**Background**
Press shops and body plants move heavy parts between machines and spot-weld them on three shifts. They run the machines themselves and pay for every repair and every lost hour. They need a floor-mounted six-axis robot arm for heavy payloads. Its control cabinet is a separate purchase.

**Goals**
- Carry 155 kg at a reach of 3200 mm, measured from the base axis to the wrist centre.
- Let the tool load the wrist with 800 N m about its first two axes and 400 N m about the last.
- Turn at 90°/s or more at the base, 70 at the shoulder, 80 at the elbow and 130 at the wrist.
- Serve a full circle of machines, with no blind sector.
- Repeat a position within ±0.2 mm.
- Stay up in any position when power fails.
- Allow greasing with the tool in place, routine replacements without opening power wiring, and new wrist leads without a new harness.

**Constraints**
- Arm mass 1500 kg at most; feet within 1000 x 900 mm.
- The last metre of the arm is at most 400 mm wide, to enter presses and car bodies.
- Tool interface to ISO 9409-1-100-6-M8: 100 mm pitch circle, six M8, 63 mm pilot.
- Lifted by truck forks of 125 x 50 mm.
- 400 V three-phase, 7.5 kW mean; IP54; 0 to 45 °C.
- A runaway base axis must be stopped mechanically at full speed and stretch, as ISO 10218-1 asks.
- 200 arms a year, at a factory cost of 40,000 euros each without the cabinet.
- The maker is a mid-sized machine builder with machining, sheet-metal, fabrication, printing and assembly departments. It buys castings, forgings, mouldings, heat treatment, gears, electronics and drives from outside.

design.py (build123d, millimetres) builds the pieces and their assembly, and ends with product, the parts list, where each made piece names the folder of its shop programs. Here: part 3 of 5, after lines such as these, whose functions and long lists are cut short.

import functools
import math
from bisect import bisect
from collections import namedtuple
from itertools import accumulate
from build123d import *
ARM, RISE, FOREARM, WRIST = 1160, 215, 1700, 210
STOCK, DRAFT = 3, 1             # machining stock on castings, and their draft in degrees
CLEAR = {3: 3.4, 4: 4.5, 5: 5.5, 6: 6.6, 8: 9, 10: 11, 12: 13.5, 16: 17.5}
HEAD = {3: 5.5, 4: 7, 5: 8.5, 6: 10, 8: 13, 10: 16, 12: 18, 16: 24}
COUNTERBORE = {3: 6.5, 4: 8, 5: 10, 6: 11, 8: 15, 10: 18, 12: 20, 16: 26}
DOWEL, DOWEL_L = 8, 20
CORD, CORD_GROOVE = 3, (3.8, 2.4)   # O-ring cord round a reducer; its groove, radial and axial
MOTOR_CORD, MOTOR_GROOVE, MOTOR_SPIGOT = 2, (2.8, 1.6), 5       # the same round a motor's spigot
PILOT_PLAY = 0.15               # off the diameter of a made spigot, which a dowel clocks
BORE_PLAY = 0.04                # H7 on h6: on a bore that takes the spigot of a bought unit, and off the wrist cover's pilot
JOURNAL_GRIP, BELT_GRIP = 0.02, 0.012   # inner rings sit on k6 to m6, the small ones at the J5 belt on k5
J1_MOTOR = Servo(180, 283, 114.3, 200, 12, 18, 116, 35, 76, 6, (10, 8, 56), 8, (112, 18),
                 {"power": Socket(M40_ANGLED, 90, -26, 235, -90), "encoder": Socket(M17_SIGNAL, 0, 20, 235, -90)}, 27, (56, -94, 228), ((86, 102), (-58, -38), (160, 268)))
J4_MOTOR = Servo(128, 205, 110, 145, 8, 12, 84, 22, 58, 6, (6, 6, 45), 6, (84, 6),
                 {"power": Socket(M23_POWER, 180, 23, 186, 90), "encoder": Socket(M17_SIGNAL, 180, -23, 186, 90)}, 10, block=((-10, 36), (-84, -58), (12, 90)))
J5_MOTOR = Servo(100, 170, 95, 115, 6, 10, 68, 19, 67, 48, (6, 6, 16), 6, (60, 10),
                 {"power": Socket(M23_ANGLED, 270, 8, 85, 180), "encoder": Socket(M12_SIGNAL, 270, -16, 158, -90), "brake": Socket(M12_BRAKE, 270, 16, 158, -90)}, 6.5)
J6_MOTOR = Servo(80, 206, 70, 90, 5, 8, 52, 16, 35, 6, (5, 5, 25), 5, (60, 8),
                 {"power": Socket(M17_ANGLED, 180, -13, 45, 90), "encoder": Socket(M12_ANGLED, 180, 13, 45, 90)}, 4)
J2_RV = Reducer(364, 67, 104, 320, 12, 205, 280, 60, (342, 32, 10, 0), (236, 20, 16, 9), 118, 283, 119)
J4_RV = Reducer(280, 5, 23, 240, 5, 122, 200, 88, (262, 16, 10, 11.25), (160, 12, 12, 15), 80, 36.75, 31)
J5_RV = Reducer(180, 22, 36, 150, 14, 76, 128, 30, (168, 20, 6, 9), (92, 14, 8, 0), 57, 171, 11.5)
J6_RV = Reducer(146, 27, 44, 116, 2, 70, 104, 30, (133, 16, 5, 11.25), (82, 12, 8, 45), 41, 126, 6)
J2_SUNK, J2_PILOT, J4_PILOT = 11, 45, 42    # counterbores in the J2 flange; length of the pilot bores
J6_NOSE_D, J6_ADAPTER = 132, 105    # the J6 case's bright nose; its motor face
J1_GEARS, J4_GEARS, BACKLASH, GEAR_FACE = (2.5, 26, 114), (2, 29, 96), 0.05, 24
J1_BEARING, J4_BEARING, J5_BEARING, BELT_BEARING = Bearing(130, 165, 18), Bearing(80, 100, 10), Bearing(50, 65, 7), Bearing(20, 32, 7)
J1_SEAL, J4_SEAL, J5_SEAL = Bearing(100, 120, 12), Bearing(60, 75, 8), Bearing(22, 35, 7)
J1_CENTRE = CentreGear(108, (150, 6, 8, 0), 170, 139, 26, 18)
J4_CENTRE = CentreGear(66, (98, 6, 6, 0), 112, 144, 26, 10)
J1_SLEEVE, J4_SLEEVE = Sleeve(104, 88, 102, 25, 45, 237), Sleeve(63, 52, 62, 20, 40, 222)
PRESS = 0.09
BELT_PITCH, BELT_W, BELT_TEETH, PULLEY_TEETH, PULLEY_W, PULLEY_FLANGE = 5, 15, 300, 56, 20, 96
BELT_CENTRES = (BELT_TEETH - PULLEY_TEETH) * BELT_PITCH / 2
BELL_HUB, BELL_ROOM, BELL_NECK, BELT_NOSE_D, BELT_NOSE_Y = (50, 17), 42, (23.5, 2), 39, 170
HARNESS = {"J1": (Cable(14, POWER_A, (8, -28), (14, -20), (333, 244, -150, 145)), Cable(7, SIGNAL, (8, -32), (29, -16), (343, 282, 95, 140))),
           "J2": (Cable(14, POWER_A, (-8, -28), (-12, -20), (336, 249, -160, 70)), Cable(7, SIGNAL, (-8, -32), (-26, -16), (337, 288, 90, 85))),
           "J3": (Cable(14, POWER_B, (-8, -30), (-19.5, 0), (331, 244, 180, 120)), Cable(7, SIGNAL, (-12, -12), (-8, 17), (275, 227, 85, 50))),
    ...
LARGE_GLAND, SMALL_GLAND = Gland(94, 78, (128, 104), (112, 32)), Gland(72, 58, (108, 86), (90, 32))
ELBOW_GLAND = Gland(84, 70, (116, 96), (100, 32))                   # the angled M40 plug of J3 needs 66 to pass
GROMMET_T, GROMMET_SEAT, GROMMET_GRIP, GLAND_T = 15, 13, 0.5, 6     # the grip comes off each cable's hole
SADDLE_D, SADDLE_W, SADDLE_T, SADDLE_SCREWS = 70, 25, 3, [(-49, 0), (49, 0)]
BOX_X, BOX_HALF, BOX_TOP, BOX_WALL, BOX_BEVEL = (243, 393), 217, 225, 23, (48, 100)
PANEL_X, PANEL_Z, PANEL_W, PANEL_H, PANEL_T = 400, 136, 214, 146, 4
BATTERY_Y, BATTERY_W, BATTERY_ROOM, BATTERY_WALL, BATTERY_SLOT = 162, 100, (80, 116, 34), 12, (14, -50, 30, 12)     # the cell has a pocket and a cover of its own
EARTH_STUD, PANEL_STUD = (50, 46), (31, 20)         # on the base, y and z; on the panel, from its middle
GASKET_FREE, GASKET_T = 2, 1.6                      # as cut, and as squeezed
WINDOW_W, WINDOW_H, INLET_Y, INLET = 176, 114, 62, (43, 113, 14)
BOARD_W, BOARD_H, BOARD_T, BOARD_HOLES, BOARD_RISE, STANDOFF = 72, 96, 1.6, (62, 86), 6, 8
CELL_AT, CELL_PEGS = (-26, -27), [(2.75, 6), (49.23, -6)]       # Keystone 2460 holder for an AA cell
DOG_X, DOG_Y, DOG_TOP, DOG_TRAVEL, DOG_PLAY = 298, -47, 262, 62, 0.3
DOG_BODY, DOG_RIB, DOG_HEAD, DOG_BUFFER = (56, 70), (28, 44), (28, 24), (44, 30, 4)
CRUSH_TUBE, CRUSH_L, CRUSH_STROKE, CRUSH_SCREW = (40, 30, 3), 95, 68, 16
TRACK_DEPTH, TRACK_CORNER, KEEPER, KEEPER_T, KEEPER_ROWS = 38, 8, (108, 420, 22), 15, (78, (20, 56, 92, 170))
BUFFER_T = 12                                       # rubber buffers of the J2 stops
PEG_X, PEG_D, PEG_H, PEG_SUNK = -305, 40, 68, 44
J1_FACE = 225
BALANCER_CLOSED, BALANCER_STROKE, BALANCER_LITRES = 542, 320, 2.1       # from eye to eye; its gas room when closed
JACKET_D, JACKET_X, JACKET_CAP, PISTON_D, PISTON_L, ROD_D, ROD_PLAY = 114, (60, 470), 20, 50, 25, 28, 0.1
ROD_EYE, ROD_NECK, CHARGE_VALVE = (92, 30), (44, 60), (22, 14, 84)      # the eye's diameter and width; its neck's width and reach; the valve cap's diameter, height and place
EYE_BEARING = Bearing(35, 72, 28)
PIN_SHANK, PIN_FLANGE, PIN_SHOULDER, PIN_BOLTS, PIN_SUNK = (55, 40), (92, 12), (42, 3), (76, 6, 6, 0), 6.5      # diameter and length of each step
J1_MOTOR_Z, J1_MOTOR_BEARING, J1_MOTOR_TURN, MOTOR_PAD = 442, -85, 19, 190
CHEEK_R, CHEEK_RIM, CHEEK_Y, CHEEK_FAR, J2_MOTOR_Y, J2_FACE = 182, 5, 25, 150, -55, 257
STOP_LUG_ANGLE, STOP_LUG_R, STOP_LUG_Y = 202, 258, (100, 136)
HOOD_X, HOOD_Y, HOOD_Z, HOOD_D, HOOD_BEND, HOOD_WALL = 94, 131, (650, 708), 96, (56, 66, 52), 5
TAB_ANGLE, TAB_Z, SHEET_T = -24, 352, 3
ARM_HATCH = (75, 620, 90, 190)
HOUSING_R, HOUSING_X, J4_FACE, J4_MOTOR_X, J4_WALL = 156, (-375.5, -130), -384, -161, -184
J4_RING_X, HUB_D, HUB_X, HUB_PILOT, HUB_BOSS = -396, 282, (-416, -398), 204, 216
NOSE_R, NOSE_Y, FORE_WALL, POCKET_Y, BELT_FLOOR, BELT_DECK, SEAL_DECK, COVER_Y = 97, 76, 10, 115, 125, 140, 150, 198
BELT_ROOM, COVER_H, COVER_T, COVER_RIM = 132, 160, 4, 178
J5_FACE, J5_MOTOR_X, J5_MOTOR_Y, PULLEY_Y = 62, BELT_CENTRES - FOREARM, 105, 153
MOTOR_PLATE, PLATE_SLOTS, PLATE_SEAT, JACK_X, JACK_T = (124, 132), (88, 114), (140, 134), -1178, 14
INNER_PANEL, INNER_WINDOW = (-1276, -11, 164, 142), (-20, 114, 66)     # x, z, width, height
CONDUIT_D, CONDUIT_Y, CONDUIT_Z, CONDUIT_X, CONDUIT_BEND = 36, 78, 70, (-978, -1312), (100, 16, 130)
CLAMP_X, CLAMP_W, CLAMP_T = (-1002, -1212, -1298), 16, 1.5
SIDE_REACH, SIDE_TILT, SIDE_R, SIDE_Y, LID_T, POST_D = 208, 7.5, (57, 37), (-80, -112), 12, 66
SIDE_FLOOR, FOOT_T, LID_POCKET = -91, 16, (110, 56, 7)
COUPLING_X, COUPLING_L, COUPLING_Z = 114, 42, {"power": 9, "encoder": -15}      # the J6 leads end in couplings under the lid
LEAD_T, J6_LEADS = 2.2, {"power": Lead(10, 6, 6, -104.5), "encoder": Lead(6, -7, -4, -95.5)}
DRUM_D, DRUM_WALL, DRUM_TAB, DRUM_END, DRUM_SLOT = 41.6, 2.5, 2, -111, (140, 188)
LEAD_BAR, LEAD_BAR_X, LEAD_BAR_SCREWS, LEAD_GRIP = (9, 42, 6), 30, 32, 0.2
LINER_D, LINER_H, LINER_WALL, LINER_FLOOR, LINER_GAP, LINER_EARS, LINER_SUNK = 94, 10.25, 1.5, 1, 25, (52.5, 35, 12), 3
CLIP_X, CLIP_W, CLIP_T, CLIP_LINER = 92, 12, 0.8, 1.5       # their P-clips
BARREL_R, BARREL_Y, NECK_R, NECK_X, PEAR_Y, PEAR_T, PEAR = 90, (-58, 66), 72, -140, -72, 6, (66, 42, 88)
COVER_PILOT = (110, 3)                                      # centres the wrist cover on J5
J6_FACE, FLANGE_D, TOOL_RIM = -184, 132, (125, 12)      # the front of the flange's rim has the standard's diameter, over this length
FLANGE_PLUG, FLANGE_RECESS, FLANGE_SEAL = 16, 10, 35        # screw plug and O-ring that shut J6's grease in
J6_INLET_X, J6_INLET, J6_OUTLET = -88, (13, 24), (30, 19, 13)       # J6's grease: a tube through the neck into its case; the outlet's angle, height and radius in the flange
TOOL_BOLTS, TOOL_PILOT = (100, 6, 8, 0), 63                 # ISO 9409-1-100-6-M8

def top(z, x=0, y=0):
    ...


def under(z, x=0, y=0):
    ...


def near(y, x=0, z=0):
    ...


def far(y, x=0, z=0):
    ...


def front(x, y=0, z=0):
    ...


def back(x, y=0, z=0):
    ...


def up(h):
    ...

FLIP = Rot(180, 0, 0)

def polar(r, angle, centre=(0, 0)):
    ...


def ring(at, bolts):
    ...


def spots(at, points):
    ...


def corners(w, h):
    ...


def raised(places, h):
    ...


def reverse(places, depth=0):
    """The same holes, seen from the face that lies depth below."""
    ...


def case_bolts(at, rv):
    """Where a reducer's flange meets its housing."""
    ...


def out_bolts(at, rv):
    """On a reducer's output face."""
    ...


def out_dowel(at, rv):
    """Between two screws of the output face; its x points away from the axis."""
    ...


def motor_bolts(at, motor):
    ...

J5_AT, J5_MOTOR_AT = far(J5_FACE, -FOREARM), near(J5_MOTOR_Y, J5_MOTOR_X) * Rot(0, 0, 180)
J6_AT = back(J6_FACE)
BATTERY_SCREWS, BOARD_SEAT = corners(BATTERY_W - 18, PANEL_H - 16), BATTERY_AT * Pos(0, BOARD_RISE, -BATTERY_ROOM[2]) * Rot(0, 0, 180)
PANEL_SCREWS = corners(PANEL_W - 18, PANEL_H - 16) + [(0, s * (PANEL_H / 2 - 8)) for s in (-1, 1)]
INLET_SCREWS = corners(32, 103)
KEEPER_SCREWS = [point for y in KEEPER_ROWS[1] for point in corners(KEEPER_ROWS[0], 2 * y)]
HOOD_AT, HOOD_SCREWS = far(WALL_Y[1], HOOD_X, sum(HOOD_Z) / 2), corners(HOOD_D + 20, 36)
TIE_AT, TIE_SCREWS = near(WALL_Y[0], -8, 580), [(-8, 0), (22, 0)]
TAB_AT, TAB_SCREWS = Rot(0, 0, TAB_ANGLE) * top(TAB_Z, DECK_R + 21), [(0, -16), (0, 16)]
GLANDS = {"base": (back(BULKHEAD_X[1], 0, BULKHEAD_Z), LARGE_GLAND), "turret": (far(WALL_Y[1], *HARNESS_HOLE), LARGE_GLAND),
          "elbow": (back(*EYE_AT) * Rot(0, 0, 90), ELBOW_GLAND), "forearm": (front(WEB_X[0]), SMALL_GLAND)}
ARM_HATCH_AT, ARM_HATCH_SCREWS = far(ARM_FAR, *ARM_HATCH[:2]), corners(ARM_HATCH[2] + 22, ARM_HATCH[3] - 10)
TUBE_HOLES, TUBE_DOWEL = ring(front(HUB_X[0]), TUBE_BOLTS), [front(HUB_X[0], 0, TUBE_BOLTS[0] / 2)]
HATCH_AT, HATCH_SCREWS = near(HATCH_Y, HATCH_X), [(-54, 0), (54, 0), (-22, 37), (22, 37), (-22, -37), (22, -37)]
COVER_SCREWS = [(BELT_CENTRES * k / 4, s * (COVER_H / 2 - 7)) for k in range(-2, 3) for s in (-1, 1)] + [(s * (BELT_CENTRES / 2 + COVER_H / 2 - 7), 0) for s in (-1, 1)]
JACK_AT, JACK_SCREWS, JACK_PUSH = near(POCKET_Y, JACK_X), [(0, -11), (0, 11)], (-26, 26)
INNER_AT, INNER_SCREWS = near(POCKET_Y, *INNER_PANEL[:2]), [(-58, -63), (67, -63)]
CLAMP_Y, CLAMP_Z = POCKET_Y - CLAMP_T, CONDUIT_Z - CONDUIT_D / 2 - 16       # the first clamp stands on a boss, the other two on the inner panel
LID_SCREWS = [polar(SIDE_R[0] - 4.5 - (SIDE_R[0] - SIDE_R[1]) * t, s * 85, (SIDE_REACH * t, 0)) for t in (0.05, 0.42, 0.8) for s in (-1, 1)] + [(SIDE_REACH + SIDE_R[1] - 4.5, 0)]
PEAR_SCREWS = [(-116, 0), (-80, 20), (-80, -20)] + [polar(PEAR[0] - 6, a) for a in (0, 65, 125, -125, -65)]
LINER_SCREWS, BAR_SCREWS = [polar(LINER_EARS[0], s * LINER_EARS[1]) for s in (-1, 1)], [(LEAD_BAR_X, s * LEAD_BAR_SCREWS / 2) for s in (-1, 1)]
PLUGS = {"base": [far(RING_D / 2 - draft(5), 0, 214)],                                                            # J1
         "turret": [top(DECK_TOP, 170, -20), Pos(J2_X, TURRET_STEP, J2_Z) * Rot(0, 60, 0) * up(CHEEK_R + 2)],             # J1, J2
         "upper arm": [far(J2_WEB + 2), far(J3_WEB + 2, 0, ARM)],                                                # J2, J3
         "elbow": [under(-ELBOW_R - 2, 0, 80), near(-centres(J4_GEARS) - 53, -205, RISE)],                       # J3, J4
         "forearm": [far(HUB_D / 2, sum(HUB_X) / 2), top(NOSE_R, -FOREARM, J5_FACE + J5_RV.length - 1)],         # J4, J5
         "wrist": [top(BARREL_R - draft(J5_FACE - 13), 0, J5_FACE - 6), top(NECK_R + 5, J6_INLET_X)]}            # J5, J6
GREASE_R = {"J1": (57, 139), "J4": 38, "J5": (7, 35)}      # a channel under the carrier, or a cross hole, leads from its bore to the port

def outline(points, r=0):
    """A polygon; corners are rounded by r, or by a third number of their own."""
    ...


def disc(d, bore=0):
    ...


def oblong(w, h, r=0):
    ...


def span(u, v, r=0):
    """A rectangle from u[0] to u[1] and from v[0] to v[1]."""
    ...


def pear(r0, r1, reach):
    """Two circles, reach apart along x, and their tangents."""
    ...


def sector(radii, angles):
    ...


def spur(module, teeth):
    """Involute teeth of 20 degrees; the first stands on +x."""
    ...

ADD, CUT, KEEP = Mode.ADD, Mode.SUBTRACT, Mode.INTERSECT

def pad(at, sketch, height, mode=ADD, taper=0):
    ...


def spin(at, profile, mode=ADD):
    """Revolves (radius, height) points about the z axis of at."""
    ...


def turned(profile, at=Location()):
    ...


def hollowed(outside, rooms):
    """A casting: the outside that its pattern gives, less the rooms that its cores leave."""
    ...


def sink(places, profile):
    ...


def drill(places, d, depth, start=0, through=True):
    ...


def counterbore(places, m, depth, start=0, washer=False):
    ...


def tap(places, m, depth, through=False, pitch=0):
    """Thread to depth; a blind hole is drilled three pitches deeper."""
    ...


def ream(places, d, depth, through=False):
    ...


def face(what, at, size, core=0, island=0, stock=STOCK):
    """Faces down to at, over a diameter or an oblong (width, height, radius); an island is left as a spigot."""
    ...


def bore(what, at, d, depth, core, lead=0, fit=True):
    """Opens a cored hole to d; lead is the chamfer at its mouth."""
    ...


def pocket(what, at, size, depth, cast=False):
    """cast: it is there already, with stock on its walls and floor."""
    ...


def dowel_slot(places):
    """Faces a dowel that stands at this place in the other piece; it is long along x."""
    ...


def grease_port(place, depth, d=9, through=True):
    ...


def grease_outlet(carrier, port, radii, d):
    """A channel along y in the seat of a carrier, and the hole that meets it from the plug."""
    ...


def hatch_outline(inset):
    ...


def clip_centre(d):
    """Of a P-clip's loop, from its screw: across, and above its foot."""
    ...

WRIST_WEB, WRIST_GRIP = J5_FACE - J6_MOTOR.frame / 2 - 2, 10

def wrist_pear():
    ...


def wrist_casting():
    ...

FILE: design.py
def make_wrist_body():
    j5, (outlet, neck) = far(J5_FACE), PLUGS["wrist"]
    with BuildPart() as wrist:
        add(wrist_casting())
        bore("J5 carrier pilot", far(BARREL_Y[1]), J5_RV.carrier_d + BORE_PLAY, BARREL_Y[1] - J5_FACE, 0, lead=1)
        face("cover face", near(PEAR_Y, -32), (206, 142, 20))
        bore("cover pilot", near(PEAR_Y), COVER_PILOT[0], -40 - PEAR_Y, COVER_PILOT[0] - 2 * STOCK, lead=0.5)
        face("J6 seat", front(NECK_X), 2 * NECK_R + 6, 110)
        bore("J6 pilot", front(NECK_X), J6_RV.body_d + BORE_PLAY, 32, 110)
        bore("J6 O-ring groove", front(NECK_X), J6_RV.body_d + 2 * CORD_GROOVE[0], CORD_GROOVE[1], J6_RV.body_d, fit=False)
        tap(case_bolts(J6_AT, J6_RV), 5, 15)
        counterbore(raised(out_bolts(j5, J5_RV), WRIST_WEB), 8, WRIST_WEB - WRIST_GRIP, washer=True)
        drill(reverse(out_bolts(j5, J5_RV)), CLEAR[8], WRIST_GRIP)
        dowel_slot(out_dowel(j5, J5_RV))
        tap(spots(near(PEAR_Y), PEAR_SCREWS), 3, 7)
        tap(spots(near(BARREL_Y[0]), [polar(BARREL_R - 5.5, a) for a in (97, 135, -115)]), 4, 8)
        drill([neck], J6_INLET[0] + 1, 19)
        grease_outlet(j5 * Rot(0, 0, 180), outlet, GREASE_R["J5"], 5)
    return wrist.part


# ================================================================ turned pieces
def keyway(shaft, key):
    """Depth of a hub's DIN 6885 keyway, from the axis."""
    return shaft / 2 + key[1] * 0.4 + 0.3


def centre_gear_profile(gears, centre, bearing):
    tip, r, top_ = gears[0] * (gears[2] + 2) / 2, centre.bore / 2, centre.body + centre.hub
    seat, pilot = (bearing.bore + JOURNAL_GRIP) / 2, r + 4
    return [(pilot + 0.5, 0), (tip, 0), (tip, GEAR_FACE), (seat + 3, GEAR_FACE), (seat + 3, centre.body), (seat, centre.body), (seat, top_ - 1), (seat - 1, top_),
            (r, top_), (r, 4), (pilot, 4), (pilot, 0.5)]


def centre_gear(gears, centre, bearing):
    m = centre.bolts[2]
    with BuildPart() as gear:
        spin(top(0), centre_gear_profile(gears, centre, bearing))
        pad(top(-1), spur(gears[0], gears[2]), 60, KEEP)
        counterbore(ring(top(GEAR_FACE), centre.bolts), m, m + 1, start=2)
        drill(ring(top(GEAR_FACE - m - 1), centre.bolts), CLEAR[m], GEAR_FACE - m - 1)
    return gear.part


def make_j1_centre_gear():
    return centre_gear(J1_GEARS, J1_CENTRE, J1_BEARING)


def make_j4_centre_gear():
    return centre_gear(J4_GEARS, J4_CENTRE, J4_BEARING)


J1_PINION_L = J1_MOTOR_Z - J1_MOTOR.collar - J1_FACE - J1_CENTRE.seat
J4_PINION_L = J4_MOTOR_X - J4_MOTOR.collar - J4_FACE - J4_CENTRE.seat


def pinion_profile(gears, motor, length):
    tip, r, hub = gears[0] * (gears[1] + 2) / 2, motor.shaft / 2, gears[0] * (gears[1] - 2.5) / 2 - 2
    return [(r + 0.5, 0), (tip, 0), (tip, GEAR_FACE + 2), (hub, GEAR_FACE + 2), (hub, length - 1), (hub - 1, length), (r + 1, length), (r, length - 1), (r, 0.5)]


def pinion(gears, motor, length):
    with BuildPart() as gear:
        spin(top(0), pinion_profile(gears, motor, length))
        pad(top(-1), spur(gears[0], gears[1]), length + 2, KEEP)
        pad(top(-1), span((0, keyway(motor.shaft, motor.key)), (-motor.key[0] / 2, motor.key[0] / 2)), length + 2, CUT)
    return gear.part


def make_j1_pinion():
    return pinion(J1_GEARS, J1_MOTOR, J1_PINION_L)


def make_j4_pinion():
    return pinion(J4_GEARS, J4_MOTOR, J4_PINION_L)


def sleeve_profile(sleeve, seal):
    r, foot, track = sleeve.bore / 2, (sleeve.foot_d + PRESS) / 2, seal.bore / 2
    return [(r + 1, 0), (foot - 1, 0), (foot, 2), (foot, sleeve.foot + 2), (sleeve.d / 2, sleeve.foot + 2), (sleeve.d / 2, sleeve.length - sleeve.track), (track, sleeve.length - sleeve.track),
            (track, sleeve.length - 3), (track - 1, sleeve.length), (r + 1, sleeve.length), (r, sleeve.length - 1), (r, 1)]


def make_j1_sleeve():
    return turned(sleeve_profile(J1_SLEEVE, J1_SEAL))


def make_j4_sleeve():
    return turned(sleeve_profile(J4_SLEEVE, J4_SEAL))


HUB_FRONT, HUB_SEAT = HUB_X[0] - 4, (J4_RV.carrier_d + BORE_PLAY) / 2
HUB_PROFILE = [(r, x - HUB_FRONT) for r, x in (
    (J4_SLEEVE.bore / 2 + 2, HUB_FRONT), ((HUB_PILOT - PILOT_PLAY) / 2 - 1, HUB_FRONT), ((HUB_PILOT - PILOT_PLAY) / 2, HUB_FRONT + 1), ((HUB_PILOT - PILOT_PLAY) / 2, HUB_X[0]),
    (HUB_D / 2 - 1, HUB_X[0]), (HUB_D / 2, HUB_X[0] + 1), (HUB_D / 2, HUB_X[1]), (HUB_BOSS / 2, HUB_X[1]), (HUB_BOSS / 2, J4_FACE + 4), (HUB_SEAT + 1, J4_FACE + 4), (HUB_SEAT, J4_FACE + 3),
    (HUB_SEAT, J4_FACE), (J4_SLEEVE.foot_d / 2 + 1, J4_FACE), (J4_SLEEVE.foot_d / 2, J4_FACE - 1), (J4_SLEEVE.foot_d / 2, J4_FACE - J4_SLEEVE.foot),
    (J4_SLEEVE.bore / 2, J4_FACE - J4_SLEEVE.foot), (J4_SLEEVE.bore / 2, HUB_FRONT + 2))]
HUB_GRIP = 19


def make_j4_hub():
    here = back(HUB_FRONT).inverse()
    carrier = here * back(J4_FACE)
    with BuildPart() as hub:
        spin(top(0), HUB_PROFILE)
        counterbore(raised(out_bolts(carrier, J4_RV), J4_FACE - HUB_FRONT), 12, J4_FACE - HUB_FRONT - HUB_GRIP)
        drill(raised(out_bolts(carrier, J4_RV), HUB_GRIP), CLEAR[12], HUB_GRIP)
        tap([here * p for p in TUBE_HOLES], 10, HUB_X[1] - HUB_X[0], through=True)
        ream([here * p for p in TUBE_DOWEL], DOWEL, DOWEL_L / 2)
        dowel_slot(out_dowel(carrier, J4_RV))
        grease_port(here * PLUGS["forearm"][0], HUB_D / 2 - GREASE_R["J4"] + 3, through=False)
        drill([here * back(J4_FACE, GREASE_R["J4"])], 6, J4_FACE - sum(HUB_X) / 2, through=False)
    return hub.part


FLANGE_T, FLANGE_SEAT = WRIST + J6_FACE, (J6_RV.carrier_d + BORE_PLAY) / 2

SEAL_STEP = (FLANGE_SEAL / 2 + MOTOR_CORD, FLANGE_T - MOTOR_GROOVE[1])
FLANGE_PROFILE = [(TOOL_PILOT / 2 + 1, 0), (TOOL_RIM[0] / 2 - 1.5, 0), (TOOL_RIM[0] / 2, 1.5), (TOOL_RIM[0] / 2, TOOL_RIM[1]), (FLANGE_D / 2 - 0.5, TOOL_RIM[1]), (FLANGE_D / 2, TOOL_RIM[1] + 0.5), (FLANGE_D / 2, FLANGE_T + 1), (FLANGE_D / 2 - 0.5, FLANGE_T + 1.5), (FLANGE_SEAT + 0.5, FLANGE_T + 1.5),
                  (FLANGE_SEAT, FLANGE_T + 1), (FLANGE_SEAT, FLANGE_T), (SEAL_STEP[0], FLANGE_T), (SEAL_STEP[0], SEAL_STEP[1]), (7, SEAL_STEP[1]), (7, FLANGE_RECESS),
                  (TOOL_PILOT / 2, FLANGE_RECESS), (TOOL_PILOT / 2, 1)]
OUTLET_AT = Rot(0, 0, J6_OUTLET[0]) * back(FLANGE_D / 2, 0, J6_OUTLET[1])


def make_tool_flange():     # ISO 9409-1-100-6-M8
    carrier = top(FLANGE_T)
    with BuildPart() as flange:
        spin(top(0), FLANGE_PROFILE)
        counterbore(raised(out_bolts(carrier, J6_RV), FLANGE_T), 8, 10)
        drill(raised(out_bolts(carrier, J6_RV), FLANGE_T - 10), CLEAR[8], FLANGE_T - 10)
        tap(ring(under(0), TOOL_BOLTS), 8, 14)
        tap([under(FLANGE_RECESS)], FLANGE_PLUG, SEAL_STEP[1] - FLANGE_RECESS, through=True, pitch=1.5)
        ream([under(0, *polar(TOOL_BOLTS[0] / 2, 90))], DOWEL, 10)
        dowel_slot(out_dowel(carrier, J6_RV))
        tap([OUTLET_AT], 8, 11, pitch=1)        # J6's old grease leaves here, with the tool on
        drill([OUTLET_AT], 4, FLANGE_D / 2 - J6_OUTLET[2], through=False)
        well = top(J6_OUTLET[1] - 2, *polar(J6_OUTLET[2], J6_OUTLET[0]))
        drill([well * up(SEAL_STEP[1] - well.position.Z)], 4, SEAL_STEP[1] - well.position.Z, through=False)
        sink([well], [(0, 0), (2, 0), (0, -0.7)])
    return flange.part


PEG_PROFILE = [(0, 0), (PEG_D / 2 - 1, 0), (PEG_D / 2, 1), (PEG_D / 2, PEG_H - 1), (PEG_D / 2 - 1, PEG_H), (0, PEG_H)]


def make_stop_peg():        # its socket takes the blow; the screw only keeps it in
    with BuildPart() as peg:
        spin(top(0), PEG_PROFILE)
        counterbore([top(PEG_H)], 10, 11)
        drill([top(PEG_H - 11)], CLEAR[10], PEG_H - 11)
    return peg.part


PIN_FACE, PIN_STEP, PIN_L = list(accumulate((PIN_SHANK[1], PIN_FLANGE[1], PIN_SHOULDER[1], EYE_BEARING.width - 0.5)))[1:]
PIN_JOURNAL = EYE_BEARING.bore + JOURNAL_GRIP


def pin_profile(stock=0):
    """stock is left on the journal for grinding."""
    shank, flange, shoulder, journal = (d / 2 for d in (PIN_SHANK[0] - BORE_PLAY, PIN_FLANGE[0], PIN_SHOULDER[0], PIN_JOURNAL))
    return [(0, 0), (shank - 1, 0), (shank, 1), (shank, PIN_SHANK[1]), (flange, PIN_SHANK[1]), (flange, PIN_FACE - 0.5), (flange - 0.5, PIN_FACE), (shoulder, PIN_FACE), (shoulder, PIN_STEP),
            (journal + stock, PIN_STEP), (journal + stock, PIN_L - 1 - stock), (journal - 1, PIN_L), (0, PIN_L)]


def make_balancer_pin():    # its shank takes the pull and its flange the tilt; the end screw clamps the eye's inner ring on the shoulder
    with BuildPart() as pin:
        spin(top(0), pin_profile())
        counterbore(ring(top(PIN_FACE), PIN_BOLTS), PIN_BOLTS[2], PIN_SUNK)
        drill(ring(top(PIN_FACE - PIN_SUNK), PIN_BOLTS), CLEAR[PIN_BOLTS[2]], PIN_FLANGE[1] - PIN_SUNK)
        tap([top(PIN_L)], 10, 18)
    return pin.part


# ================================================================ milled pieces
SPIGOT_H, SPIGOT_BORE = PEAR_Y - PEAR_T - SIDE_Y[0] + J5_BEARING.width + 1, 42
SPIGOT_SHOULDER = (55, PEAR_Y - PEAR_T - SIDE_Y[0] + 1)
DOG_STEPS = [(oblong(*DOG_BODY, 4), TRACK_DEPTH - DOG_PLAY), (oblong(*DOG_RIB, 3), TRACK_DEPTH + KEEPER_T + 2), (oblong(*DOG_HEAD, 3), TRACK_DEPTH + DOG_TOP - BOX_TOP)]


def make_stop_dog():        # slides in its track, so that J1 can pass half a turn each way; the peg pushes on a flat, square to the track
    with BuildPart() as dog:
        for plan, height in DOG_STEPS:
            pad(top(0), plan, height)
    return dog.part


def make_wrist_cover():
    with BuildPart() as cover:
        pad(top(-COVER_PILOT[1]), wrist_pear(), COVER_PILOT[1] + PEAR_T + SPIGOT_H)
        face("inner face and pilot", under(0), 290, island=COVER_PILOT[0] - BORE_PLAY, stock=COVER_PILOT[1])
        face("spigot", top(PEAR_T + SPIGOT_SHOULDER[1]), 290, island=J5_BEARING.bore + JOURNAL_GRIP, stock=J5_BEARING.width)
        face("outer face", top(PEAR_T), 290, island=SPIGOT_SHOULDER[0], stock=SPIGOT_SHOULDER[1])
        bore("cable way", top(PEAR_T + SPIGOT_H), SPIGOT_BORE, COVER_PILOT[1] + PEAR_T + SPIGOT_H, 0, lead=1, fit=False)
        counterbore(spots(top(PEAR_T), PEAR_SCREWS), 3, 3.2)
        drill(spots(top(PEAR_T - 3.2), PEAR_SCREWS), CLEAR[3], PEAR_T - 3.2)
        tap(spots(top(PEAR_T), BAR_SCREWS), 4, PEAR_T + COVER_PILOT[1], through=True)
    return cover.part


LID_BEVEL = 5


def make_side_lid():
    with BuildPart() as lid:
        pad(top(0), pear(*SIDE_R, SIDE_REACH), LID_T)
        chamfer(lid.faces().sort_by(Axis.Z)[-1].edges(), LID_BEVEL)
        counterbore(spots(top(LID_T), LID_SCREWS), 3, 7)
        drill(spots(top(LID_T - 7), LID_SCREWS), CLEAR[3], LID_T - 7)
        pocket("room for the couplings", under(0, COUPLING_X), (*LID_POCKET[:2], 8.2), LID_POCKET[2])
    return lid.part


PLATE_T = POCKET_Y - J5_MOTOR_Y


def make_motor_plate():
    with BuildPart() as plate:
        pad(top(0), oblong(*MOTOR_PLATE, 5), PLATE_T)
        bore("motor pilot", top(PLATE_T), J5_MOTOR.pilot + BORE_PLAY, PLATE_T, 0, lead=0.5)
        for place in spots(top(PLATE_T), corners(*PLATE_SLOTS)):
            pocket("slot", place, (20, CLEAR[6], CLEAR[6] / 2), PLATE_T)
        tap(motor_bolts(top(PLATE_T), J5_MOTOR), 6, PLATE_T, through=True)
    return plate.part


JACK, JACK_Z = (14, 70), 7.5


def make_tension_block():
    with BuildPart() as block:
        pad(top(0), oblong(*JACK, 2), JACK_T)
        drill(spots(top(JACK_T), JACK_SCREWS), CLEAR[5], JACK_T)
        tap([front(-JACK[0] / 2, y, JACK_Z) for y in JACK_PUSH], 5, JACK[0], through=True)
    return block.part


# ================================================================ sawn and printed pieces
def make_crush_tube():      # its screw is driven through the upper hole, where the first fold starts
    w, h, wall = CRUSH_TUBE
    with BuildPart() as tube:
        pad(near(CRUSH_SCREW, 0, h / 2), oblong(w, h, 2 * wall), CRUSH_L)
        pad(near(CRUSH_SCREW, 0, h / 2), oblong(w - 2 * wall, h - 2 * wall, wall), CRUSH_L, CUT)
        drill([top(h)], COUNTERBORE[6] + 1, wall + 4)
        drill([top(wall)], CLEAR[6], wall)
    return tube.part


def make_cable_drum():      # stands in the wrist cover's cable way, and turns with the wrist
    r, length, floor = DRUM_D / 2, PEAR_Y + COVER_PILOT[1] - DRUM_END, PEAR_Y + COVER_PILOT[1] - SIDE_FLOOR
    with BuildPart() as drum:
        pad(top(0), disc(DRUM_D + 8), -DRUM_TAB)
        pad(top(0), span((0, LEAD_BAR_X + LEAD_BAR[0]), (-LEAD_BAR[1] / 2, LEAD_BAR[1] / 2), 4), -DRUM_TAB)
        spin(top(0), [(0, 0), (r, 0), (r, length - 1), (r - 1, length), (0, length)])
        spin(top(0), [(0, -DRUM_TAB), (r - DRUM_WALL + 1.5, -DRUM_TAB), (r - DRUM_WALL, -0.5), (r - DRUM_WALL, length), (0, length)], CUT)
        pad(top(floor), sector((r - 2 * DRUM_WALL, r + 1), DRUM_SLOT), length, CUT)
        pad(spots(top(0), BAR_SCREWS), disc(CLEAR[4]), -DRUM_TAB, CUT)
    return drum.part


def make_lead_clamp():      # squeezes both flat leads on the drum's tab
    with BuildPart() as bar:
        pad(top(0, LEAD_BAR_X), oblong(*LEAD_BAR[:2], 3), LEAD_BAR[2])
        for lead in J6_LEADS.values():
            pad(top(0, LEAD_BAR_X, -lead.across), oblong(LEAD_BAR[0], lead.width + 0.6), LEAD_T - LEAD_GRIP, CUT)
        pad(spots(top(0), BAR_SCREWS), disc(CLEAR[4]), LEAD_BAR[2], CUT)
    return bar.part


def make_coil_liner():      # two, face to face, keep the coils off the casting and the lid
    with BuildPart() as liner:
        pad(top(0), disc(LINER_D, DRUM_D + 1.4), LINER_FLOOR)
        pad(top(0), sector((LINER_D / 2 - LINER_WALL, LINER_D / 2), (LINER_GAP, 360 - LINER_GAP)), LINER_H)
        pad(spots(top(0), LINER_SCREWS), disc(LINER_EARS[2]), LINER_H)
        pad(spots(top(0), LINER_SCREWS), disc(CLEAR[4]), LINER_H, CUT)
        pad(spots(top(0), LINER_SCREWS), disc(COUNTERBORE[4] + 0.4), LINER_SUNK, CUT)
    return liner.part


# ================================================================ sheet pieces
def sheet(sketch, t, holes=(), windows=()):
    with BuildPart() as plate:
        pad(top(0), sketch, t)
        for points, d in holes:
            pad(spots(top(0), points), disc(d), t, CUT)
        for window in windows:
            pad(top(0), window, t, CUT)
    return plate.part


INLET_AT, INLET_WINDOW = [Pos(s * INLET_Y, 0) for s in (-1, 0, 1)], (INLET[0] - 7, INLET[1] - 28, 3)


def make_connector_panel():
    inlets = [(at.position.X + u, v) for at in INLET_AT for u, v in INLET_SCREWS]
    return sheet(oblong(PANEL_W, PANEL_H, 5), PANEL_T, [(PANEL_SCREWS, CLEAR[6]), (inlets, CLEAR[4]), ([PANEL_STUD], 8.4)],
                 [at * oblong(*INLET_WINDOW) for at in INLET_AT])


def make_panel_gasket():
    return sheet(oblong(PANEL_W, PANEL_H, 5), GASKET_FREE, [(PANEL_SCREWS, CLEAR[6])], [oblong(WINDOW_W, WINDOW_H, 4)])


def make_inlet_gasket():
    return sheet(oblong(*INLET[:2], 4), GASKET_FREE, [(INLET_SCREWS, CLEAR[4])], [oblong(*INLET_WINDOW)])


def make_battery_cover():
    return sheet(oblong(BATTERY_W, PANEL_H, 5), PANEL_T, [(BATTERY_SCREWS, CLEAR[6])])


def make_battery_gasket():
    return sheet(oblong(BATTERY_W, PANEL_H, 5), GASKET_FREE, [(BATTERY_SCREWS, CLEAR[6])], [oblong(*BATTERY_ROOM[:2], 6)])


SUNK_HEAD = (22.4, 6.2)     # ISO 10642 M10


def keeper_blank():
    return sheet(oblong(*KEEPER), KEEPER_T, windows=[oblong(DOG_RIB[0] + 1, DOG_RIB[1] + 2 * (DOG_TRAVEL + DOG_BUFFER[2] + CRUSH_STROKE + 4), 3)])


def make_dog_keeper():
    with BuildPart() as keeper:
        add(keeper_blank())
        drill(spots(top(KEEPER_T), KEEPER_SCREWS), CLEAR[10], KEEPER_T)
        sink(spots(top(KEEPER_T), KEEPER_SCREWS), [(0, 0), (SUNK_HEAD[0] / 2, 0), (0, -SUNK_HEAD[0] / 2)])
    return keeper.part


def make_dog_buffer():      # one on each end of the dog
    return sheet(oblong(*DOG_BUFFER[:2], 3), DOG_BUFFER[2])


def make_tie_plate():       # takes ties for the J1 and J2 cables; the ties are left out
    ties = [(u, v) for u in (-20, -2) for v in (-68, -84, -134)] + [(14, -68), (14, -84)]
    return sheet(outline([(-34, -141), (30, -141), (30, 14, 4), (-17, 14, 4), (-17, -58), (-34, -58, 8)]), SHEET_T, [(TIE_SCREWS, CLEAR[6]), (ties, 7)])


def make_zero_tab():        # the mark by which J1 is set to zero
    return sheet(span((-13, 72), (-26, 26), 4), SHEET_T, [(TAB_SCREWS, CLEAR[6])])


def make_arm_cover():
    return sheet(oblong(ARM_HATCH[2] + 42, ARM_HATCH[3] + 24, 14), SHEET_T, [(ARM_HATCH_SCREWS, CLEAR[6])])


def make_hatch():
    return sheet(hatch_outline(1), SHEET_T, [(HATCH_SCREWS, CLEAR[4])])


def make_belt_cover():
    return sheet(oblong(BELT_CENTRES + COVER_H, COVER_H, COVER_H / 2), COVER_T, [(COVER_SCREWS, CLEAR[4])])


def make_belt_gasket():
    return sheet(oblong(BELT_CENTRES + COVER_H, COVER_H, COVER_H / 2), GASKET_FREE, [(COVER_SCREWS, CLEAR[4])],
                 [oblong(BELT_CENTRES + BELT_ROOM + 2, BELT_ROOM + 2, BELT_ROOM / 2 + 1)])


def make_lid_gasket():
    return sheet(pear(*SIDE_R, SIDE_REACH), GASKET_FREE, [(LID_SCREWS, CLEAR[3])], [pear(SIDE_R[0] - 9, SIDE_R[1] - 9, SIDE_REACH)])


def make_inner_panel():
    return sheet(oblong(*INNER_PANEL[2:], 6), CLAMP_T, [(INNER_SCREWS + [(x - INNER_PANEL[0], CLAMP_Z - INNER_PANEL[1]) for x in CLAMP_X[1:]], CLEAR[4])])


def make_j2_buffer():
    return sheet(oblong(STOP_LUG_R - CHEEK_R - 16, STOP_LUG_Y[1] - STOP_LUG_Y[0] - 2, 3), BUFFER_T)


def grommet(gland, *axes):  # a knife slits it from its rim to each hole, so that it goes on the finished leads; the slits are left out
    return sheet(disc(gland.recess + 1), GROMMET_T, [([c.place], c.d - GROMMET_GRIP) for axis in axes for c in HARNESS[axis]])


def make_base_grommet():
    return grommet(LARGE_GLAND, *HARNESS)


def make_turret_grommet():
    return grommet(LARGE_GLAND, "J3", "J4", "J5", "J6", "user")


def make_arm_grommet():
    return grommet(SMALL_GLAND, "J3", "J4", "J5", "J6")


def make_elbow_grommet():
    return grommet(ELBOW_GLAND, "J3", "J4", "J5", "J6")


def make_forearm_grommet():
    return grommet(SMALL_GLAND, "J5", "J6")


def make_conduit_grommet():     # closes the conduit's mouth round the J6 cables; slit like the others
    return sheet(disc(CONDUIT_D - 2.6), GROMMET_T, [([c.place], c.d - GROMMET_GRIP) for c in HARNESS["J6"]])


def gland_plate(gland):     # the plugs pass its bore one by one
    return sheet(oblong(*gland.plate, 20), GLAND_T, [(corners(*gland.screws), CLEAR[6]), ([(0, 0)], gland.bore)])


def make_large_gland_plate():
    return gland_plate(LARGE_GLAND)


def make_elbow_gland_plate():
    return gland_plate(ELBOW_GLAND)


def make_small_gland_plate():
    return gland_plate(SMALL_GLAND)


# Bent strips: the middle line as (u, height) points, inner bend radius, thickness, width
Strip = namedtuple("Strip", "line radius t width")
GRIP = CONDUIT_D / 2 + CLAMP_T / 2
CLAMP = Strip([(-8, CLAMP_T / 2), (16 - CLAMP_T / 2, CLAMP_T / 2), (16 - CLAMP_T / 2, CLAMP_Y - CONDUIT_Y + GRIP), (16 + CONDUIT_D + CLAMP_T / 2, CLAMP_Y - CONDUIT_Y + GRIP),
               (16 + CONDUIT_D + CLAMP_T / 2, CLAMP_Y - CONDUIT_Y - 8)], 4, CLAMP_T, CLAMP_W)
BRACKET = Strip([(12, 1), (-11, 1), (-11, 92), (-32, 108)], 3, 2, 62)
BRACKET_SEAT = GLANDS["forearm"][0] * Pos(SMALL_GLAND.screws[0] / 2, 0, GLAND_T)


def bent(strip):
    with BuildPart() as part:
        with BuildSketch(Plane.XZ):
            with BuildLine() as middle:
                FilletPolyline(*strip.line, radius=strip.radius + strip.t / 2)
            trace(line_width=strip.t)
        extrude(amount=strip.width / 2, both=True)
    return part.part


def make_conduit_clamp():
    with BuildPart() as clamp:
        add(bent(CLAMP))
        pad(top(0), disc(CLEAR[4]), CLAMP_T, CUT)
    return clamp.part


BRACKET_HOLES, BRACKET_TIE = [(0, s * SMALL_GLAND.screws[1] / 2) for s in (-1, 1)], (24, 76)     # the tie hole: across, and up the long leg


def make_harness_guide():   # shields the leads where they leave the forearm's gland
    with BuildPart() as guide:
        add(bent(BRACKET))
        pad(spots(top(0), BRACKET_HOLES), disc(CLEAR[6]), BRACKET.t, CUT)
        pad(back(BRACKET.line[1][0] - BRACKET.t / 2, *BRACKET_TIE), disc(CLEAR[6]), BRACKET.t, CUT)
    return guide.part


# ================================================================ cable elbow and battery board
HOOD_TOP = polar(HOOD_BEND[0], 180 - HOOD_BEND[1], (HOOD_X + HOOD_BEND[0], HOOD_Z[1] + 5))
HOOD_END = Pos(HOOD_TOP[0], HOOD_Y, HOOD_TOP[1]) * Rot(0, HOOD_BEND[1], 0) * up(HOOD_BEND[2])
SOCKET_AT, HOOD_FOOT = HOOD_END * Pos(16, 0), (HOOD_D + 36, HOOD_Z[1] - HOOD_Z[0] - 4)


def hood_pipe(d, short):
    with BuildPart() as part:
        pad(top(HOOD_Z[0] - short, HOOD_X, HOOD_Y), disc(d), HOOD_Z[1] + 5 - HOOD_Z[0] + short)
        revolve(top(HOOD_Z[1] + 5, HOOD_X, HOOD_Y) * disc(d), Axis((HOOD_X + HOOD_BEND[0], 0, HOOD_Z[1] + 5), (0, 1, 0)), HOOD_BEND[1])
        pad(HOOD_END * up(-HOOD_BEND[2]), disc(d), HOOD_BEND[2] - short)
    return part.part


@functools.cache
def cable_elbow_outside():      # drawn from the plane of its bend
    with BuildPart() as hood:
        add(hood_pipe(HOOD_D, 0))
        fillet(hood.faces().filter_by(Plane(HOOD_END)).sort_by(Axis.Z)[-1].edges(), 3)
        pad(HOOD_AT * up(-STOCK), oblong(*HOOD_FOOT, 6), 7 + STOCK)
    return hood.part


def cable_elbow_rooms():
    return {"pipe": hood_pipe(HOOD_D - 2 * HOOD_WALL, HOOD_WALL)}


@functools.cache
def cable_elbow_casting():
    return hollowed(cable_elbow_outside(), cable_elbow_rooms())


def make_cable_elbow():
    with BuildPart() as hood:
        add(cable_elbow_casting())
        face("foot", HOOD_AT * FLIP, (HOOD_FOOT[0] + 6, HOOD_FOOT[1] + 6, 10))
        drill(spots(HOOD_AT * up(7), HOOD_SCREWS), CLEAR[6], 7)
        drill([SOCKET_AT], 20.5, HOOD_WALL)
    return hood.part


def make_battery_board():
    return sheet(oblong(BOARD_W, BOARD_H), BOARD_T, [(corners(*BOARD_HOLES), 3.2), ([(CELL_AT[0] + u, CELL_AT[1] + v) for u, v in CELL_PEGS], 2.64)])


# ================================================================ bought units
def motor_sockets(motor):
    """Each with x the way its cable leaves."""
    return {job: Rot(0, 0, s.side) * back(motor.frame / 2 + 2, s.across, s.z) * Rot(0, 0, s.leaves) for job, s in motor.sockets.items()}


def motor_housing(motor):
    size, rib, room = motor.frame, motor.rib, motor.frame * 0.56
    with BuildPart() as housing:
        pad(top(0), oblong(size, size, size / 9), motor.flange)
        with BuildSketch(Plane.XY.offset(motor.flange)):
            Rectangle(size, rib)
            Rectangle(rib, size - 6)
            Circle(motor.pcd / 2 - HEAD[motor.bolt] / 2 - 1.5)
            with BuildSketch(mode=Mode.ADD):
                Circle(size / 2 + 1)
                Rectangle(rib * 0.6, size + 4, mode=KEEP)
        extrude(amount=motor.length - motor.flange)
        pad(top(0), disc(motor.pilot), -MOTOR_SPIGOT)
        if size > 120:      # tie screws of the end shield
            pad(spots(top(motor.length), corners(size - 16, rib - 16) + corners(rib - 16, size - 20)), disc(size / 16), 5)
        if motor.block:
            across, along, (low, high) = motor.block
            pad(top(low), span(across, along, 2), high - low)
        if motor.eye:       # with a spare hole for it on the other side, and the encoder's cover plate
            with Locations(motor.eye):
                Torus(13, 3.5)
            pad(front(-rib / 2, size / 2 - 13, motor.length - 70), disc(6), -8, CUT)
            pad(top(motor.length), outline([polar(84, 22.5 + 45 * k) for k in range(8)], 10), 2)
            pad(ring(top(motor.length + 2), (138, 8, 0, 30)), disc(6), -4, CUT)
        if motor is J5_MOTOR:       # sunk tie screws
            pad(spots(top(motor.length), [(s * 19, -38) for s in (-1, 1)]), disc(5), -4, CUT)
        for job, at in motor_sockets(motor).items():
            pad(at, disc(motor.sockets[job].plug.d + 2), -6)
        spin(top(0), [(0, -MOTOR_SPIGOT), (motor.shaft / 2 + 2.55, -MOTOR_SPIGOT), (motor.shaft / 2 + 2.55, 25), (room / 2 + 0.5, 25), (room / 2 + 0.5, motor.length * 0.7), (size * 0.37, motor.length * 0.7),
                      (size * 0.37, motor.length * 0.7 + size / 5), (motor.shaft / 2 + 0.05, motor.length * 0.7 + size / 5), (motor.shaft / 2 + 0.05, motor.length - 14),
                      (motor.cap[0] * 0.36, motor.length - 14), (motor.cap[0] * 0.36, motor.length), (motor.cap[0] / 2, motor.length), (motor.cap[0] / 2, motor.length + 3), (0, motor.length + 3)], CUT)
        pad(motor_bolts(top(0), motor), disc(CLEAR[motor.bolt]), motor.flange, CUT)
        for job, at in motor_sockets(motor).items():
            pad(at, disc(motor.sockets[job].plug.thread), -8, CUT)
    return housing.part


def key_at(motor):
    return Pos(motor.shaft / 2 - motor.key[1] * 0.6, 0, 2 + motor.key[2] / 2 - motor.reach) * Rot(0, 90, 0)


def keyseat(size):          # P9
    return oblong(size[2], size[0] - 0.03, size[0])


def key(size):
    with BuildPart() as part:
        pad(top(0), oblong(size[2], size[0], size[0]), size[1])
    return part.part


def motor_rotor(motor):
    r, drum = motor.shaft / 2, motor.frame * 0.28
    with BuildPart() as rotor:
        spin(top(0), [(0, -motor.reach), (r - 0.5, -motor.reach), (r, 0.5 - motor.reach), (r, -motor.collar), (r + 2.5, -motor.collar), (r + 2.5, 25.1), (drum, 25.1), (drum, motor.length * 0.7 - 0.1),
                      (r, motor.length * 0.7 - 0.1), (r, motor.length - 14), (0, motor.length - 14)])
        pad(key_at(motor), keyseat(motor.key), motor.key[1], CUT)
        pad(top(-motor.reach), disc(motor.end_screw), 2.6 * motor.end_screw, CUT)
    return rotor.part


def motor_brake(motor):
    z = motor.length * 0.7
    return turned([(motor.shaft / 2 + 0.1, z), (motor.frame * 0.37, z), (motor.frame * 0.37, z + motor.frame / 5), (motor.shaft / 2 + 0.1, z + motor.frame / 5)])


def motor_encoder(motor):
    (d, h), z = motor.cap, motor.length
    return turned([(0, z - 13.5), (d * 0.36, z - 13.5), (d * 0.36, z), (d / 2, z), (d / 2 - h * 0.7, z + h, 3), (0, z + h)])


def plug(p):
    """Its coupling ring screws into the socket."""
    with BuildPart() as part:
        spin(top(0), [(0, -7), (p.thread / 2, -7), (p.thread / 2, 0), (p.d / 2, 0), (p.d / 2, p.height, p.d / 5), (0, p.height)])
        if p.spout:
            pad(back(0, 0, p.height - p.d / 2), disc(p.d * 0.75), p.spout)
    return part.part


def coupling(p):
    """The socket on a lead's end."""
    return turned([(0, -COUPLING_L), (p.d / 2, -COUPLING_L, p.d / 5), (p.d / 2, 0), (p.thread / 2, 0), (p.thread / 2, -8), (0, -8)])


def p_clip(d):              # band and rubber liner are drawn as one
    across, high = clip_centre(d)
    with BuildPart() as clip:
        pad(near(CLIP_W / 2, -across, high), disc(2 * high), CLIP_W)
        pad(top(0), span((-across, 6), (-CLIP_W / 2, CLIP_W / 2)), 2 * CLIP_T)
        pad(near(CLIP_W / 2, -across, high), disc(d), CLIP_W, CUT)
        pad(top(0), disc(5.3), 2 * CLIP_T, CUT)
    return clip.part


def saddle():
    r, side = SADDLE_D / 2, near(SADDLE_W / 2)
    with BuildPart() as strap:
        pad(side, oblong(2 * (r + SADDLE_T), 4 * r + 2 * SADDLE_T, r + SADDLE_T), SADDLE_W)
        pad(side, span((-r - 26, r + 26), (0, SADDLE_T)), SADDLE_W)
        pad(side, oblong(2 * r, 4 * r, r), SADDLE_W, CUT)
        split(bisect_by=Plane.XY)
        pad(spots(top(0), SADDLE_SCREWS), disc(CLEAR[8]), SADDLE_T, CUT)
    return strap.part

def bearing_lands(rv):
    """Heights of the two main bearings, and half their radial section."""
    w = (rv.length - rv.case0) * 0.17
    return [(rv.case0 + 6, rv.case0 + 6 + w), (rv.length - 4 - w, rv.length - 4)], (rv.body_d - rv.carrier_d) * 0.12


J6_PORT = J6_AT.inverse() * PLUGS["wrist"][1] * up(-J6_INLET[1])        # grease inlet of the J6 case, between its motor and its gears


def reducer_case(rv):
    ((a0, a1), (b0, b1)), s = bearing_lands(rv)
    r, body = rv.carrier_d / 2, rv.body_d / 2
    nose, end = J6_NOSE_D / 2 if rv is J6_RV else body, J6_ADAPTER if rv is J6_RV else rv.length
    pilot, groove, edge = J6_MOTOR.pilot / 2, J6_MOTOR.pilot / 2 + MOTOR_GROOVE[0], 7 if rv is J2_RV else 1
    adapter = [(body - 4, rv.length), (body - 4, end), (groove, end), (groove, end - MOTOR_GROOVE[1]), (pilot, end - MOTOR_GROOVE[1]), (pilot, rv.length + 1),
               (r + 0.1, rv.length + 1)] if rv is J6_RV else [(r + 0.1, end)]
    lead = [(nose, rv.case0), (nose, rv.flange0)] if rv.case0 < rv.flange0 else []
    with BuildPart() as case:
        spin(top(0), [(r + 0.1, rv.case0), *lead, (rv.flange_d / 2, rv.flange0), (rv.flange_d / 2, rv.flange1), (body, rv.flange1), (body, rv.length - edge), (body - edge, rv.length), *adapter,
                      (r + 0.1, b1), (r + s, b1), (r + s, b0), (r + 0.1, b0), (r + 0.1, a1), (r + s, a1), (r + s, a0), (r + 0.1, a0)])
        holes = case_bolts(top(0), rv)
        pad(holes, disc(CLEAR[rv.case_bolts[2]]), rv.flange1 - rv.flange0, CUT)
        if rv is J2_RV:
            pad(raised(holes, rv.flange1 - rv.flange0), disc(COUNTERBORE[10]), -J2_SUNK, CUT)
        if rv is J6_RV:
            pad(raised(holes, rv.flange1 - rv.flange0), disc(HEAD[5] + 1.5), rv.flange0, CUT)
            pad(motor_bolts(top(end), J6_MOTOR), disc(J6_MOTOR.bolt), -13, CUT)
            spin(J6_PORT, [(0, 2), (8, 2), (8, 0), (5, 0), (5, -10), (3, -10), (3, -22), (0, -22)], CUT)
    return case.part


def reducer_carrier(rv):
    ((a0, a1), (b0, b1)), s = bearing_lands(rv)
    r, m = rv.carrier_d / 2, rv.out_bolts[2]
    with BuildPart() as carrier:
        spin(top(0), [(rv.bore / 2, 0), (r - 0.5, 0), (r, 0.5), (r, a0 - 0.05), (r - s - 0.05, a0 - 0.05), (r - s - 0.05, a1 + 0.05), (r, a1 + 0.05), (r, b0 - 0.05), (r - s - 0.05, b0 - 0.05),
                      (r - s - 0.05, b1 + 0.05), (r, b1 + 0.05), (r, rv.length), (rv.bore / 2, rv.length), (rv.bore / 2, rv.length - 10), (rv.bore / 2 + 4, rv.length - 10),
                      (rv.bore / 2 + 4, rv.length - 20), (rv.bore / 2, rv.length - 20)])
        pad(out_bolts(top(0), rv), disc(m), -2.2 * m, CUT)
        pad(out_dowel(top(0), rv), disc(DOWEL), -DOWEL_L / 2, CUT)
    return carrier.part


def main_bearing(rv):
    ((a0, a1), _), s = bearing_lands(rv)
    r = rv.carrier_d / 2
    return turned([(r - s, 0), (r + s, 0), (r + s, a1 - a0), (r - s, a1 - a0)])


def input_journal(rv):
    r = rv.bore / 2 - 0.05
    return [(r, rv.length * 0.4), (r, rv.length - 19.9), (r + 4, rv.length - 19.9), (r + 4, rv.length - 10.1), (r, rv.length - 10.1)]


def hollow_input(rv, centre):
    r, seat = centre.bore / 2, centre.seat
    with BuildPart() as shaft:
        spin(top(0), [(r, rv.length * 0.4), *input_journal(rv), (rv.bore / 2 - 0.05, seat - 12), (centre.flange_d / 2, seat - 12), (centre.flange_d / 2, seat), (r + 4, seat), (r + 4, seat + 3), (r, seat + 3)])
        pad(ring(top(seat), centre.bolts), disc(centre.bolts[2]), -12, CUT)
    return shaft.part


def keyed_input(rv, motor, motor_z):
    """The input gear, bored and keyed for the motor's shaft."""
    end, tip = motor_z - motor.collar, motor_z - motor.reach
    with BuildPart() as shaft:
        spin(top(0), [(0, rv.length * 0.4), *input_journal(rv), (rv.bore / 2 - 0.05, end), (motor.shaft / 2 + 0.5, end), (motor.shaft / 2, end - 0.5), (motor.shaft / 2, tip - 1), (0, tip - 1)])
        pad(top(tip - 1), span((0, keyway(motor.shaft, motor.key)), (-motor.key[0] / 2, motor.key[0] / 2)), end - tip + 1, CUT)
    return shaft.part


J5_STUB = J5_AT * up(J5_MOTOR_Y + BELL_HUB[1] - J5_FACE) * Rot(0, 180, 0)     # its keyed end is the same as the motor's
J5_INPUT_L = J5_MOTOR_Y + BELL_HUB[1] + J5_MOTOR.reach - J5_FACE


def j5_input():
    r, seal, seat = J5_MOTOR.shaft / 2, J5_SEAL.bore / 2, (BELT_BEARING.bore + BELT_GRIP) / 2
    shoulder, step, end = BELT_NOSE_Y - 2 * BELT_BEARING.width - J5_FACE, BELT_NOSE_Y - 0.3 - J5_FACE, J5_INPUT_L - 0.5
    with BuildPart() as shaft:
        spin(top(0), [(0, J5_RV.length * 0.4), *input_journal(J5_RV), (J5_RV.bore / 2 - 0.05, J5_RV.length), (seal, J5_RV.length), (seal, shoulder), (seat, shoulder), (seat, step), (r, step), (r, end), (0, end)])
        pad(J5_AT.inverse() * J5_STUB * key_at(J5_MOTOR), keyseat(J5_MOTOR.key), J5_MOTOR.key[1], CUT)
        pad(top(end), disc(J5_MOTOR.end_screw), -2.6 * J5_MOTOR.end_screw, CUT)
    return shaft.part


PULLEY_R = PULLEY_TEETH * BELT_PITCH / (2 * math.pi)


def pulley(bell=False):
    """From its outer end; the bell's neck clamps the bearings' inner rings."""
    hub = BELL_HUB[1] * bell
    with BuildPart() as wheel:
        pad(top(hub), disc(2 * PULLEY_R - 1.14), PULLEY_W)
        pad(ring(top(hub + 1.5), (2 * PULLEY_R - 2, PULLEY_TEETH, 0, 180 / PULLEY_TEETH)), disc(3.7), PULLEY_W - 3, CUT)
        pad([top(hub), top(hub + PULLEY_W - 1.5)], disc(PULLEY_FLANGE), 1.5)
        if bell:
            pad(top(0), disc(BELL_HUB[0]), hub)
            pad(top(PULLEY_W - BELL_NECK[1]), disc(BELL_ROOM, BELL_NECK[0]), BELL_NECK[1], CUT)
            pad(top(PULLEY_W), disc(BELL_ROOM), hub, CUT)
        pad(top(0), disc(J5_MOTOR.shaft), PULLEY_W, CUT)
        pad(top(0), span((0, keyway(J5_MOTOR.shaft, J5_MOTOR.key)), (-J5_MOTOR.key[0] / 2, J5_MOTOR.key[0] / 2)), PULLEY_W, CUT)
    return wheel.part


def belt():                 # drawn without its teeth
    loop = lambda r: oblong(BELT_CENTRES + 2 * r, 2 * r, r)
    with BuildPart() as band:
        pad(top(0), loop(PULLEY_R + 1.2), BELT_W)
        pad(top(0), loop(PULLEY_R - 0.57), BELT_W, CUT)
    return band.part


def tube_ring(inside, outside, width):
    return turned([(inside / 2, 0), (outside / 2, 0), (outside / 2, width), (inside / 2, width)])


def raceway(b, gap):
    race, ball = (b.bore + (b.outside - b.bore) * 0.3 + gap) / 2, b.width / 4
    return [(race, 0), (race, b.width / 2 - ball), (race + ball, b.width / 2), (race, b.width / 2 + ball), (race, b.width)]


def inner_ring(b):
    return turned([(b.bore / 2, 0, 0.6), *raceway(b, 0), (b.bore / 2, b.width, 0.6)])


def outer_ring(b):
    r, edge = b.outside / 2, 0.5
    return turned([(r, edge), (r - edge, 0), *raceway(b, 0.05), (r - edge, b.width), (r, b.width - edge)])


def balancer_eye():
    """About z, with its neck toward +x; the bearing's outer ring and covers are drawn as one with it."""
    (d, w), half = ROD_EYE, EYE_BEARING.width / 2
    race = [(r, z - half) for r, z in raceway(EYE_BEARING, 0.05)]
    with BuildPart() as eye:
        pad(top(-w / 2), disc(d), w)
        pad(top(-w / 2), span((0, ROD_NECK[1]), (-ROD_NECK[0] / 2, ROD_NECK[0] / 2)), w)
        spin(top(0), [(0, -w / 2), (race[0][0] + 1, -w / 2), *race, (race[0][0] + 1, w / 2), (0, w / 2)], CUT)
    return eye.part


PISTON_X = JACKET_X[0] + JACKET_CAP     # when closed


def balancer_cylinder():    # the gas jacket round its bore, the seals and the vent behind the piston are left out
    (rear, nose), r, gland = JACKET_X, JACKET_D / 2, PISTON_X + PISTON_L + BALANCER_STROKE
    with BuildPart() as cylinder:
        add(balancer_eye())
        spin(back(0), [(0, rear), (r, rear, 8), (r, nose, 8), (ROD_D / 2, nose), (ROD_D / 2, gland), (PISTON_D / 2, gland), (PISTON_D / 2, PISTON_X), (0, PISTON_X)])
        pad(top(r - 5, CHARGE_VALVE[2]), disc(CHARGE_VALVE[0]), CHARGE_VALVE[1] + 5)
    return cylinder.part


def balancer_rod():
    end, r, piston = BALANCER_CLOSED - PISTON_X, (ROD_D - ROD_PLAY) / 2, (PISTON_D - ROD_PLAY) / 2
    with BuildPart() as rod:
        add(balancer_eye())
        spin(back(0), [(0, ROD_NECK[1]), (r, ROD_NECK[1]), (r, end - PISTON_L), (piston, end - PISTON_L), (piston, end), (0, end)])
    return rod.part


def shaft_seal(s):
    r, o = s.bore / 2, s.outside / 2
    return turned([(r + 1, 0), (o, 0), (o, s.width), (o - 1.5, s.width), (o - 1.5, 1.5), (r + 2.5, 1.5), (r + 2.5, s.width - 1), (r, s.width - 1), (r, s.width - 3)])


def o_ring(inside, cord=CORD):
    with BuildPart() as part:
        Torus((inside + cord) / 2, cord / 2)
    return part.part


def cap_screw(m, length):       # ISO 4762
    with BuildPart() as screw:
        spin(top(0), [(0, -length), (m / 2 - 0.4, -length), (m / 2, 0.4 - length), (m / 2, 0), (HEAD[m] / 2, 0), (HEAD[m] / 2, m * 0.9), (HEAD[m] / 2 - m * 0.1, m), (0, m)])
        with BuildSketch(Plane.XY.offset(m)):
            RegularPolygon({3: 2.5, 4: 3, 5: 4, 6: 5, 8: 6, 10: 8, 12: 10, 16: 14}[m] / 2, 6, major_radius=False)
        extrude(amount=-m * 0.55, mode=CUT)
    return screw.part


def sunk_screw(m, length):      # ISO 10642
    d, h = SUNK_HEAD
    with BuildPart() as screw:
        spin(top(0), [(0, -length), (m / 2 - 1, -length), (m / 2, 1 - length), (m / 2, -h), (d / 2, 0), (0, 0)])
        with BuildSketch():
            RegularPolygon(3, 6, major_radius=False)
        extrude(amount=-4.4, mode=CUT)
    return screw.part


def button_screw(m, length):    # ISO 7380
    d, h = {3: (5.7, 1.65), 4: (7.6, 2.2), 5: (9.5, 2.75), 6: (10.5, 3.3)}[m]
    with BuildPart() as screw:
        spin(top(0), [(0, -length), (m / 2 - 0.4, -length), (m / 2, 0.4 - length), (m / 2, 0), (d / 2, 0), (d / 2, h * 0.2), (d * 0.4, h * 0.7), (d * 0.26, h), (0, h)])
        with BuildSketch(Plane.XY.offset(h)):
            RegularPolygon({3: 2, 4: 2.5, 5: 3, 6: 4}[m] / 2, 6, major_radius=False)
        extrude(amount=-h * 0.6, mode=CUT)
    return screw.part


def hexagon(across, h):
    with BuildPart() as blank:
        with BuildSketch():
            RegularPolygon(across / 2, 6, major_radius=False)
        extrude(amount=h)
        spin(top(0), [(0, 0), (across / 2, 0), (across * 0.6, across * 0.08), (across * 0.6, h - across * 0.08), (across / 2, h), (0, h)], KEEP)
    return blank.part


def hex_screw(m, length):       # ISO 4017
    with BuildPart() as screw:
        add(hexagon(*{5: (8, 3.5), 8: (13, 5.3)}[m]))
        spin(top(0), [(0, -length), (m / 2 - 0.6, -length), (m / 2, 0.6 - length), (m / 2, 0), (0, 0)])
    return screw.part


def nut(m):                     # ISO 4032; M20 is thin, ISO 4035
    across, h = {5: (8, 4.7), 8: (13, 6.8), 20: (30, 10)}[m]
    with BuildPart() as part:
        add(hexagon(across, h))
        pad(top(0), disc(m), h, CUT)
    return part.part


LUG_END = Pos(-28, 0, 3.4)


def earth_lug():
    with BuildPart() as lug:
        pad(top(0), Rot(0, 0, 180) * pear(7.5, 3, 15), 1)
        pad(top(0), disc(8.4), 1, CUT)
        pad(LUG_END * back(0), disc(6.6), 14)
    return lug.part
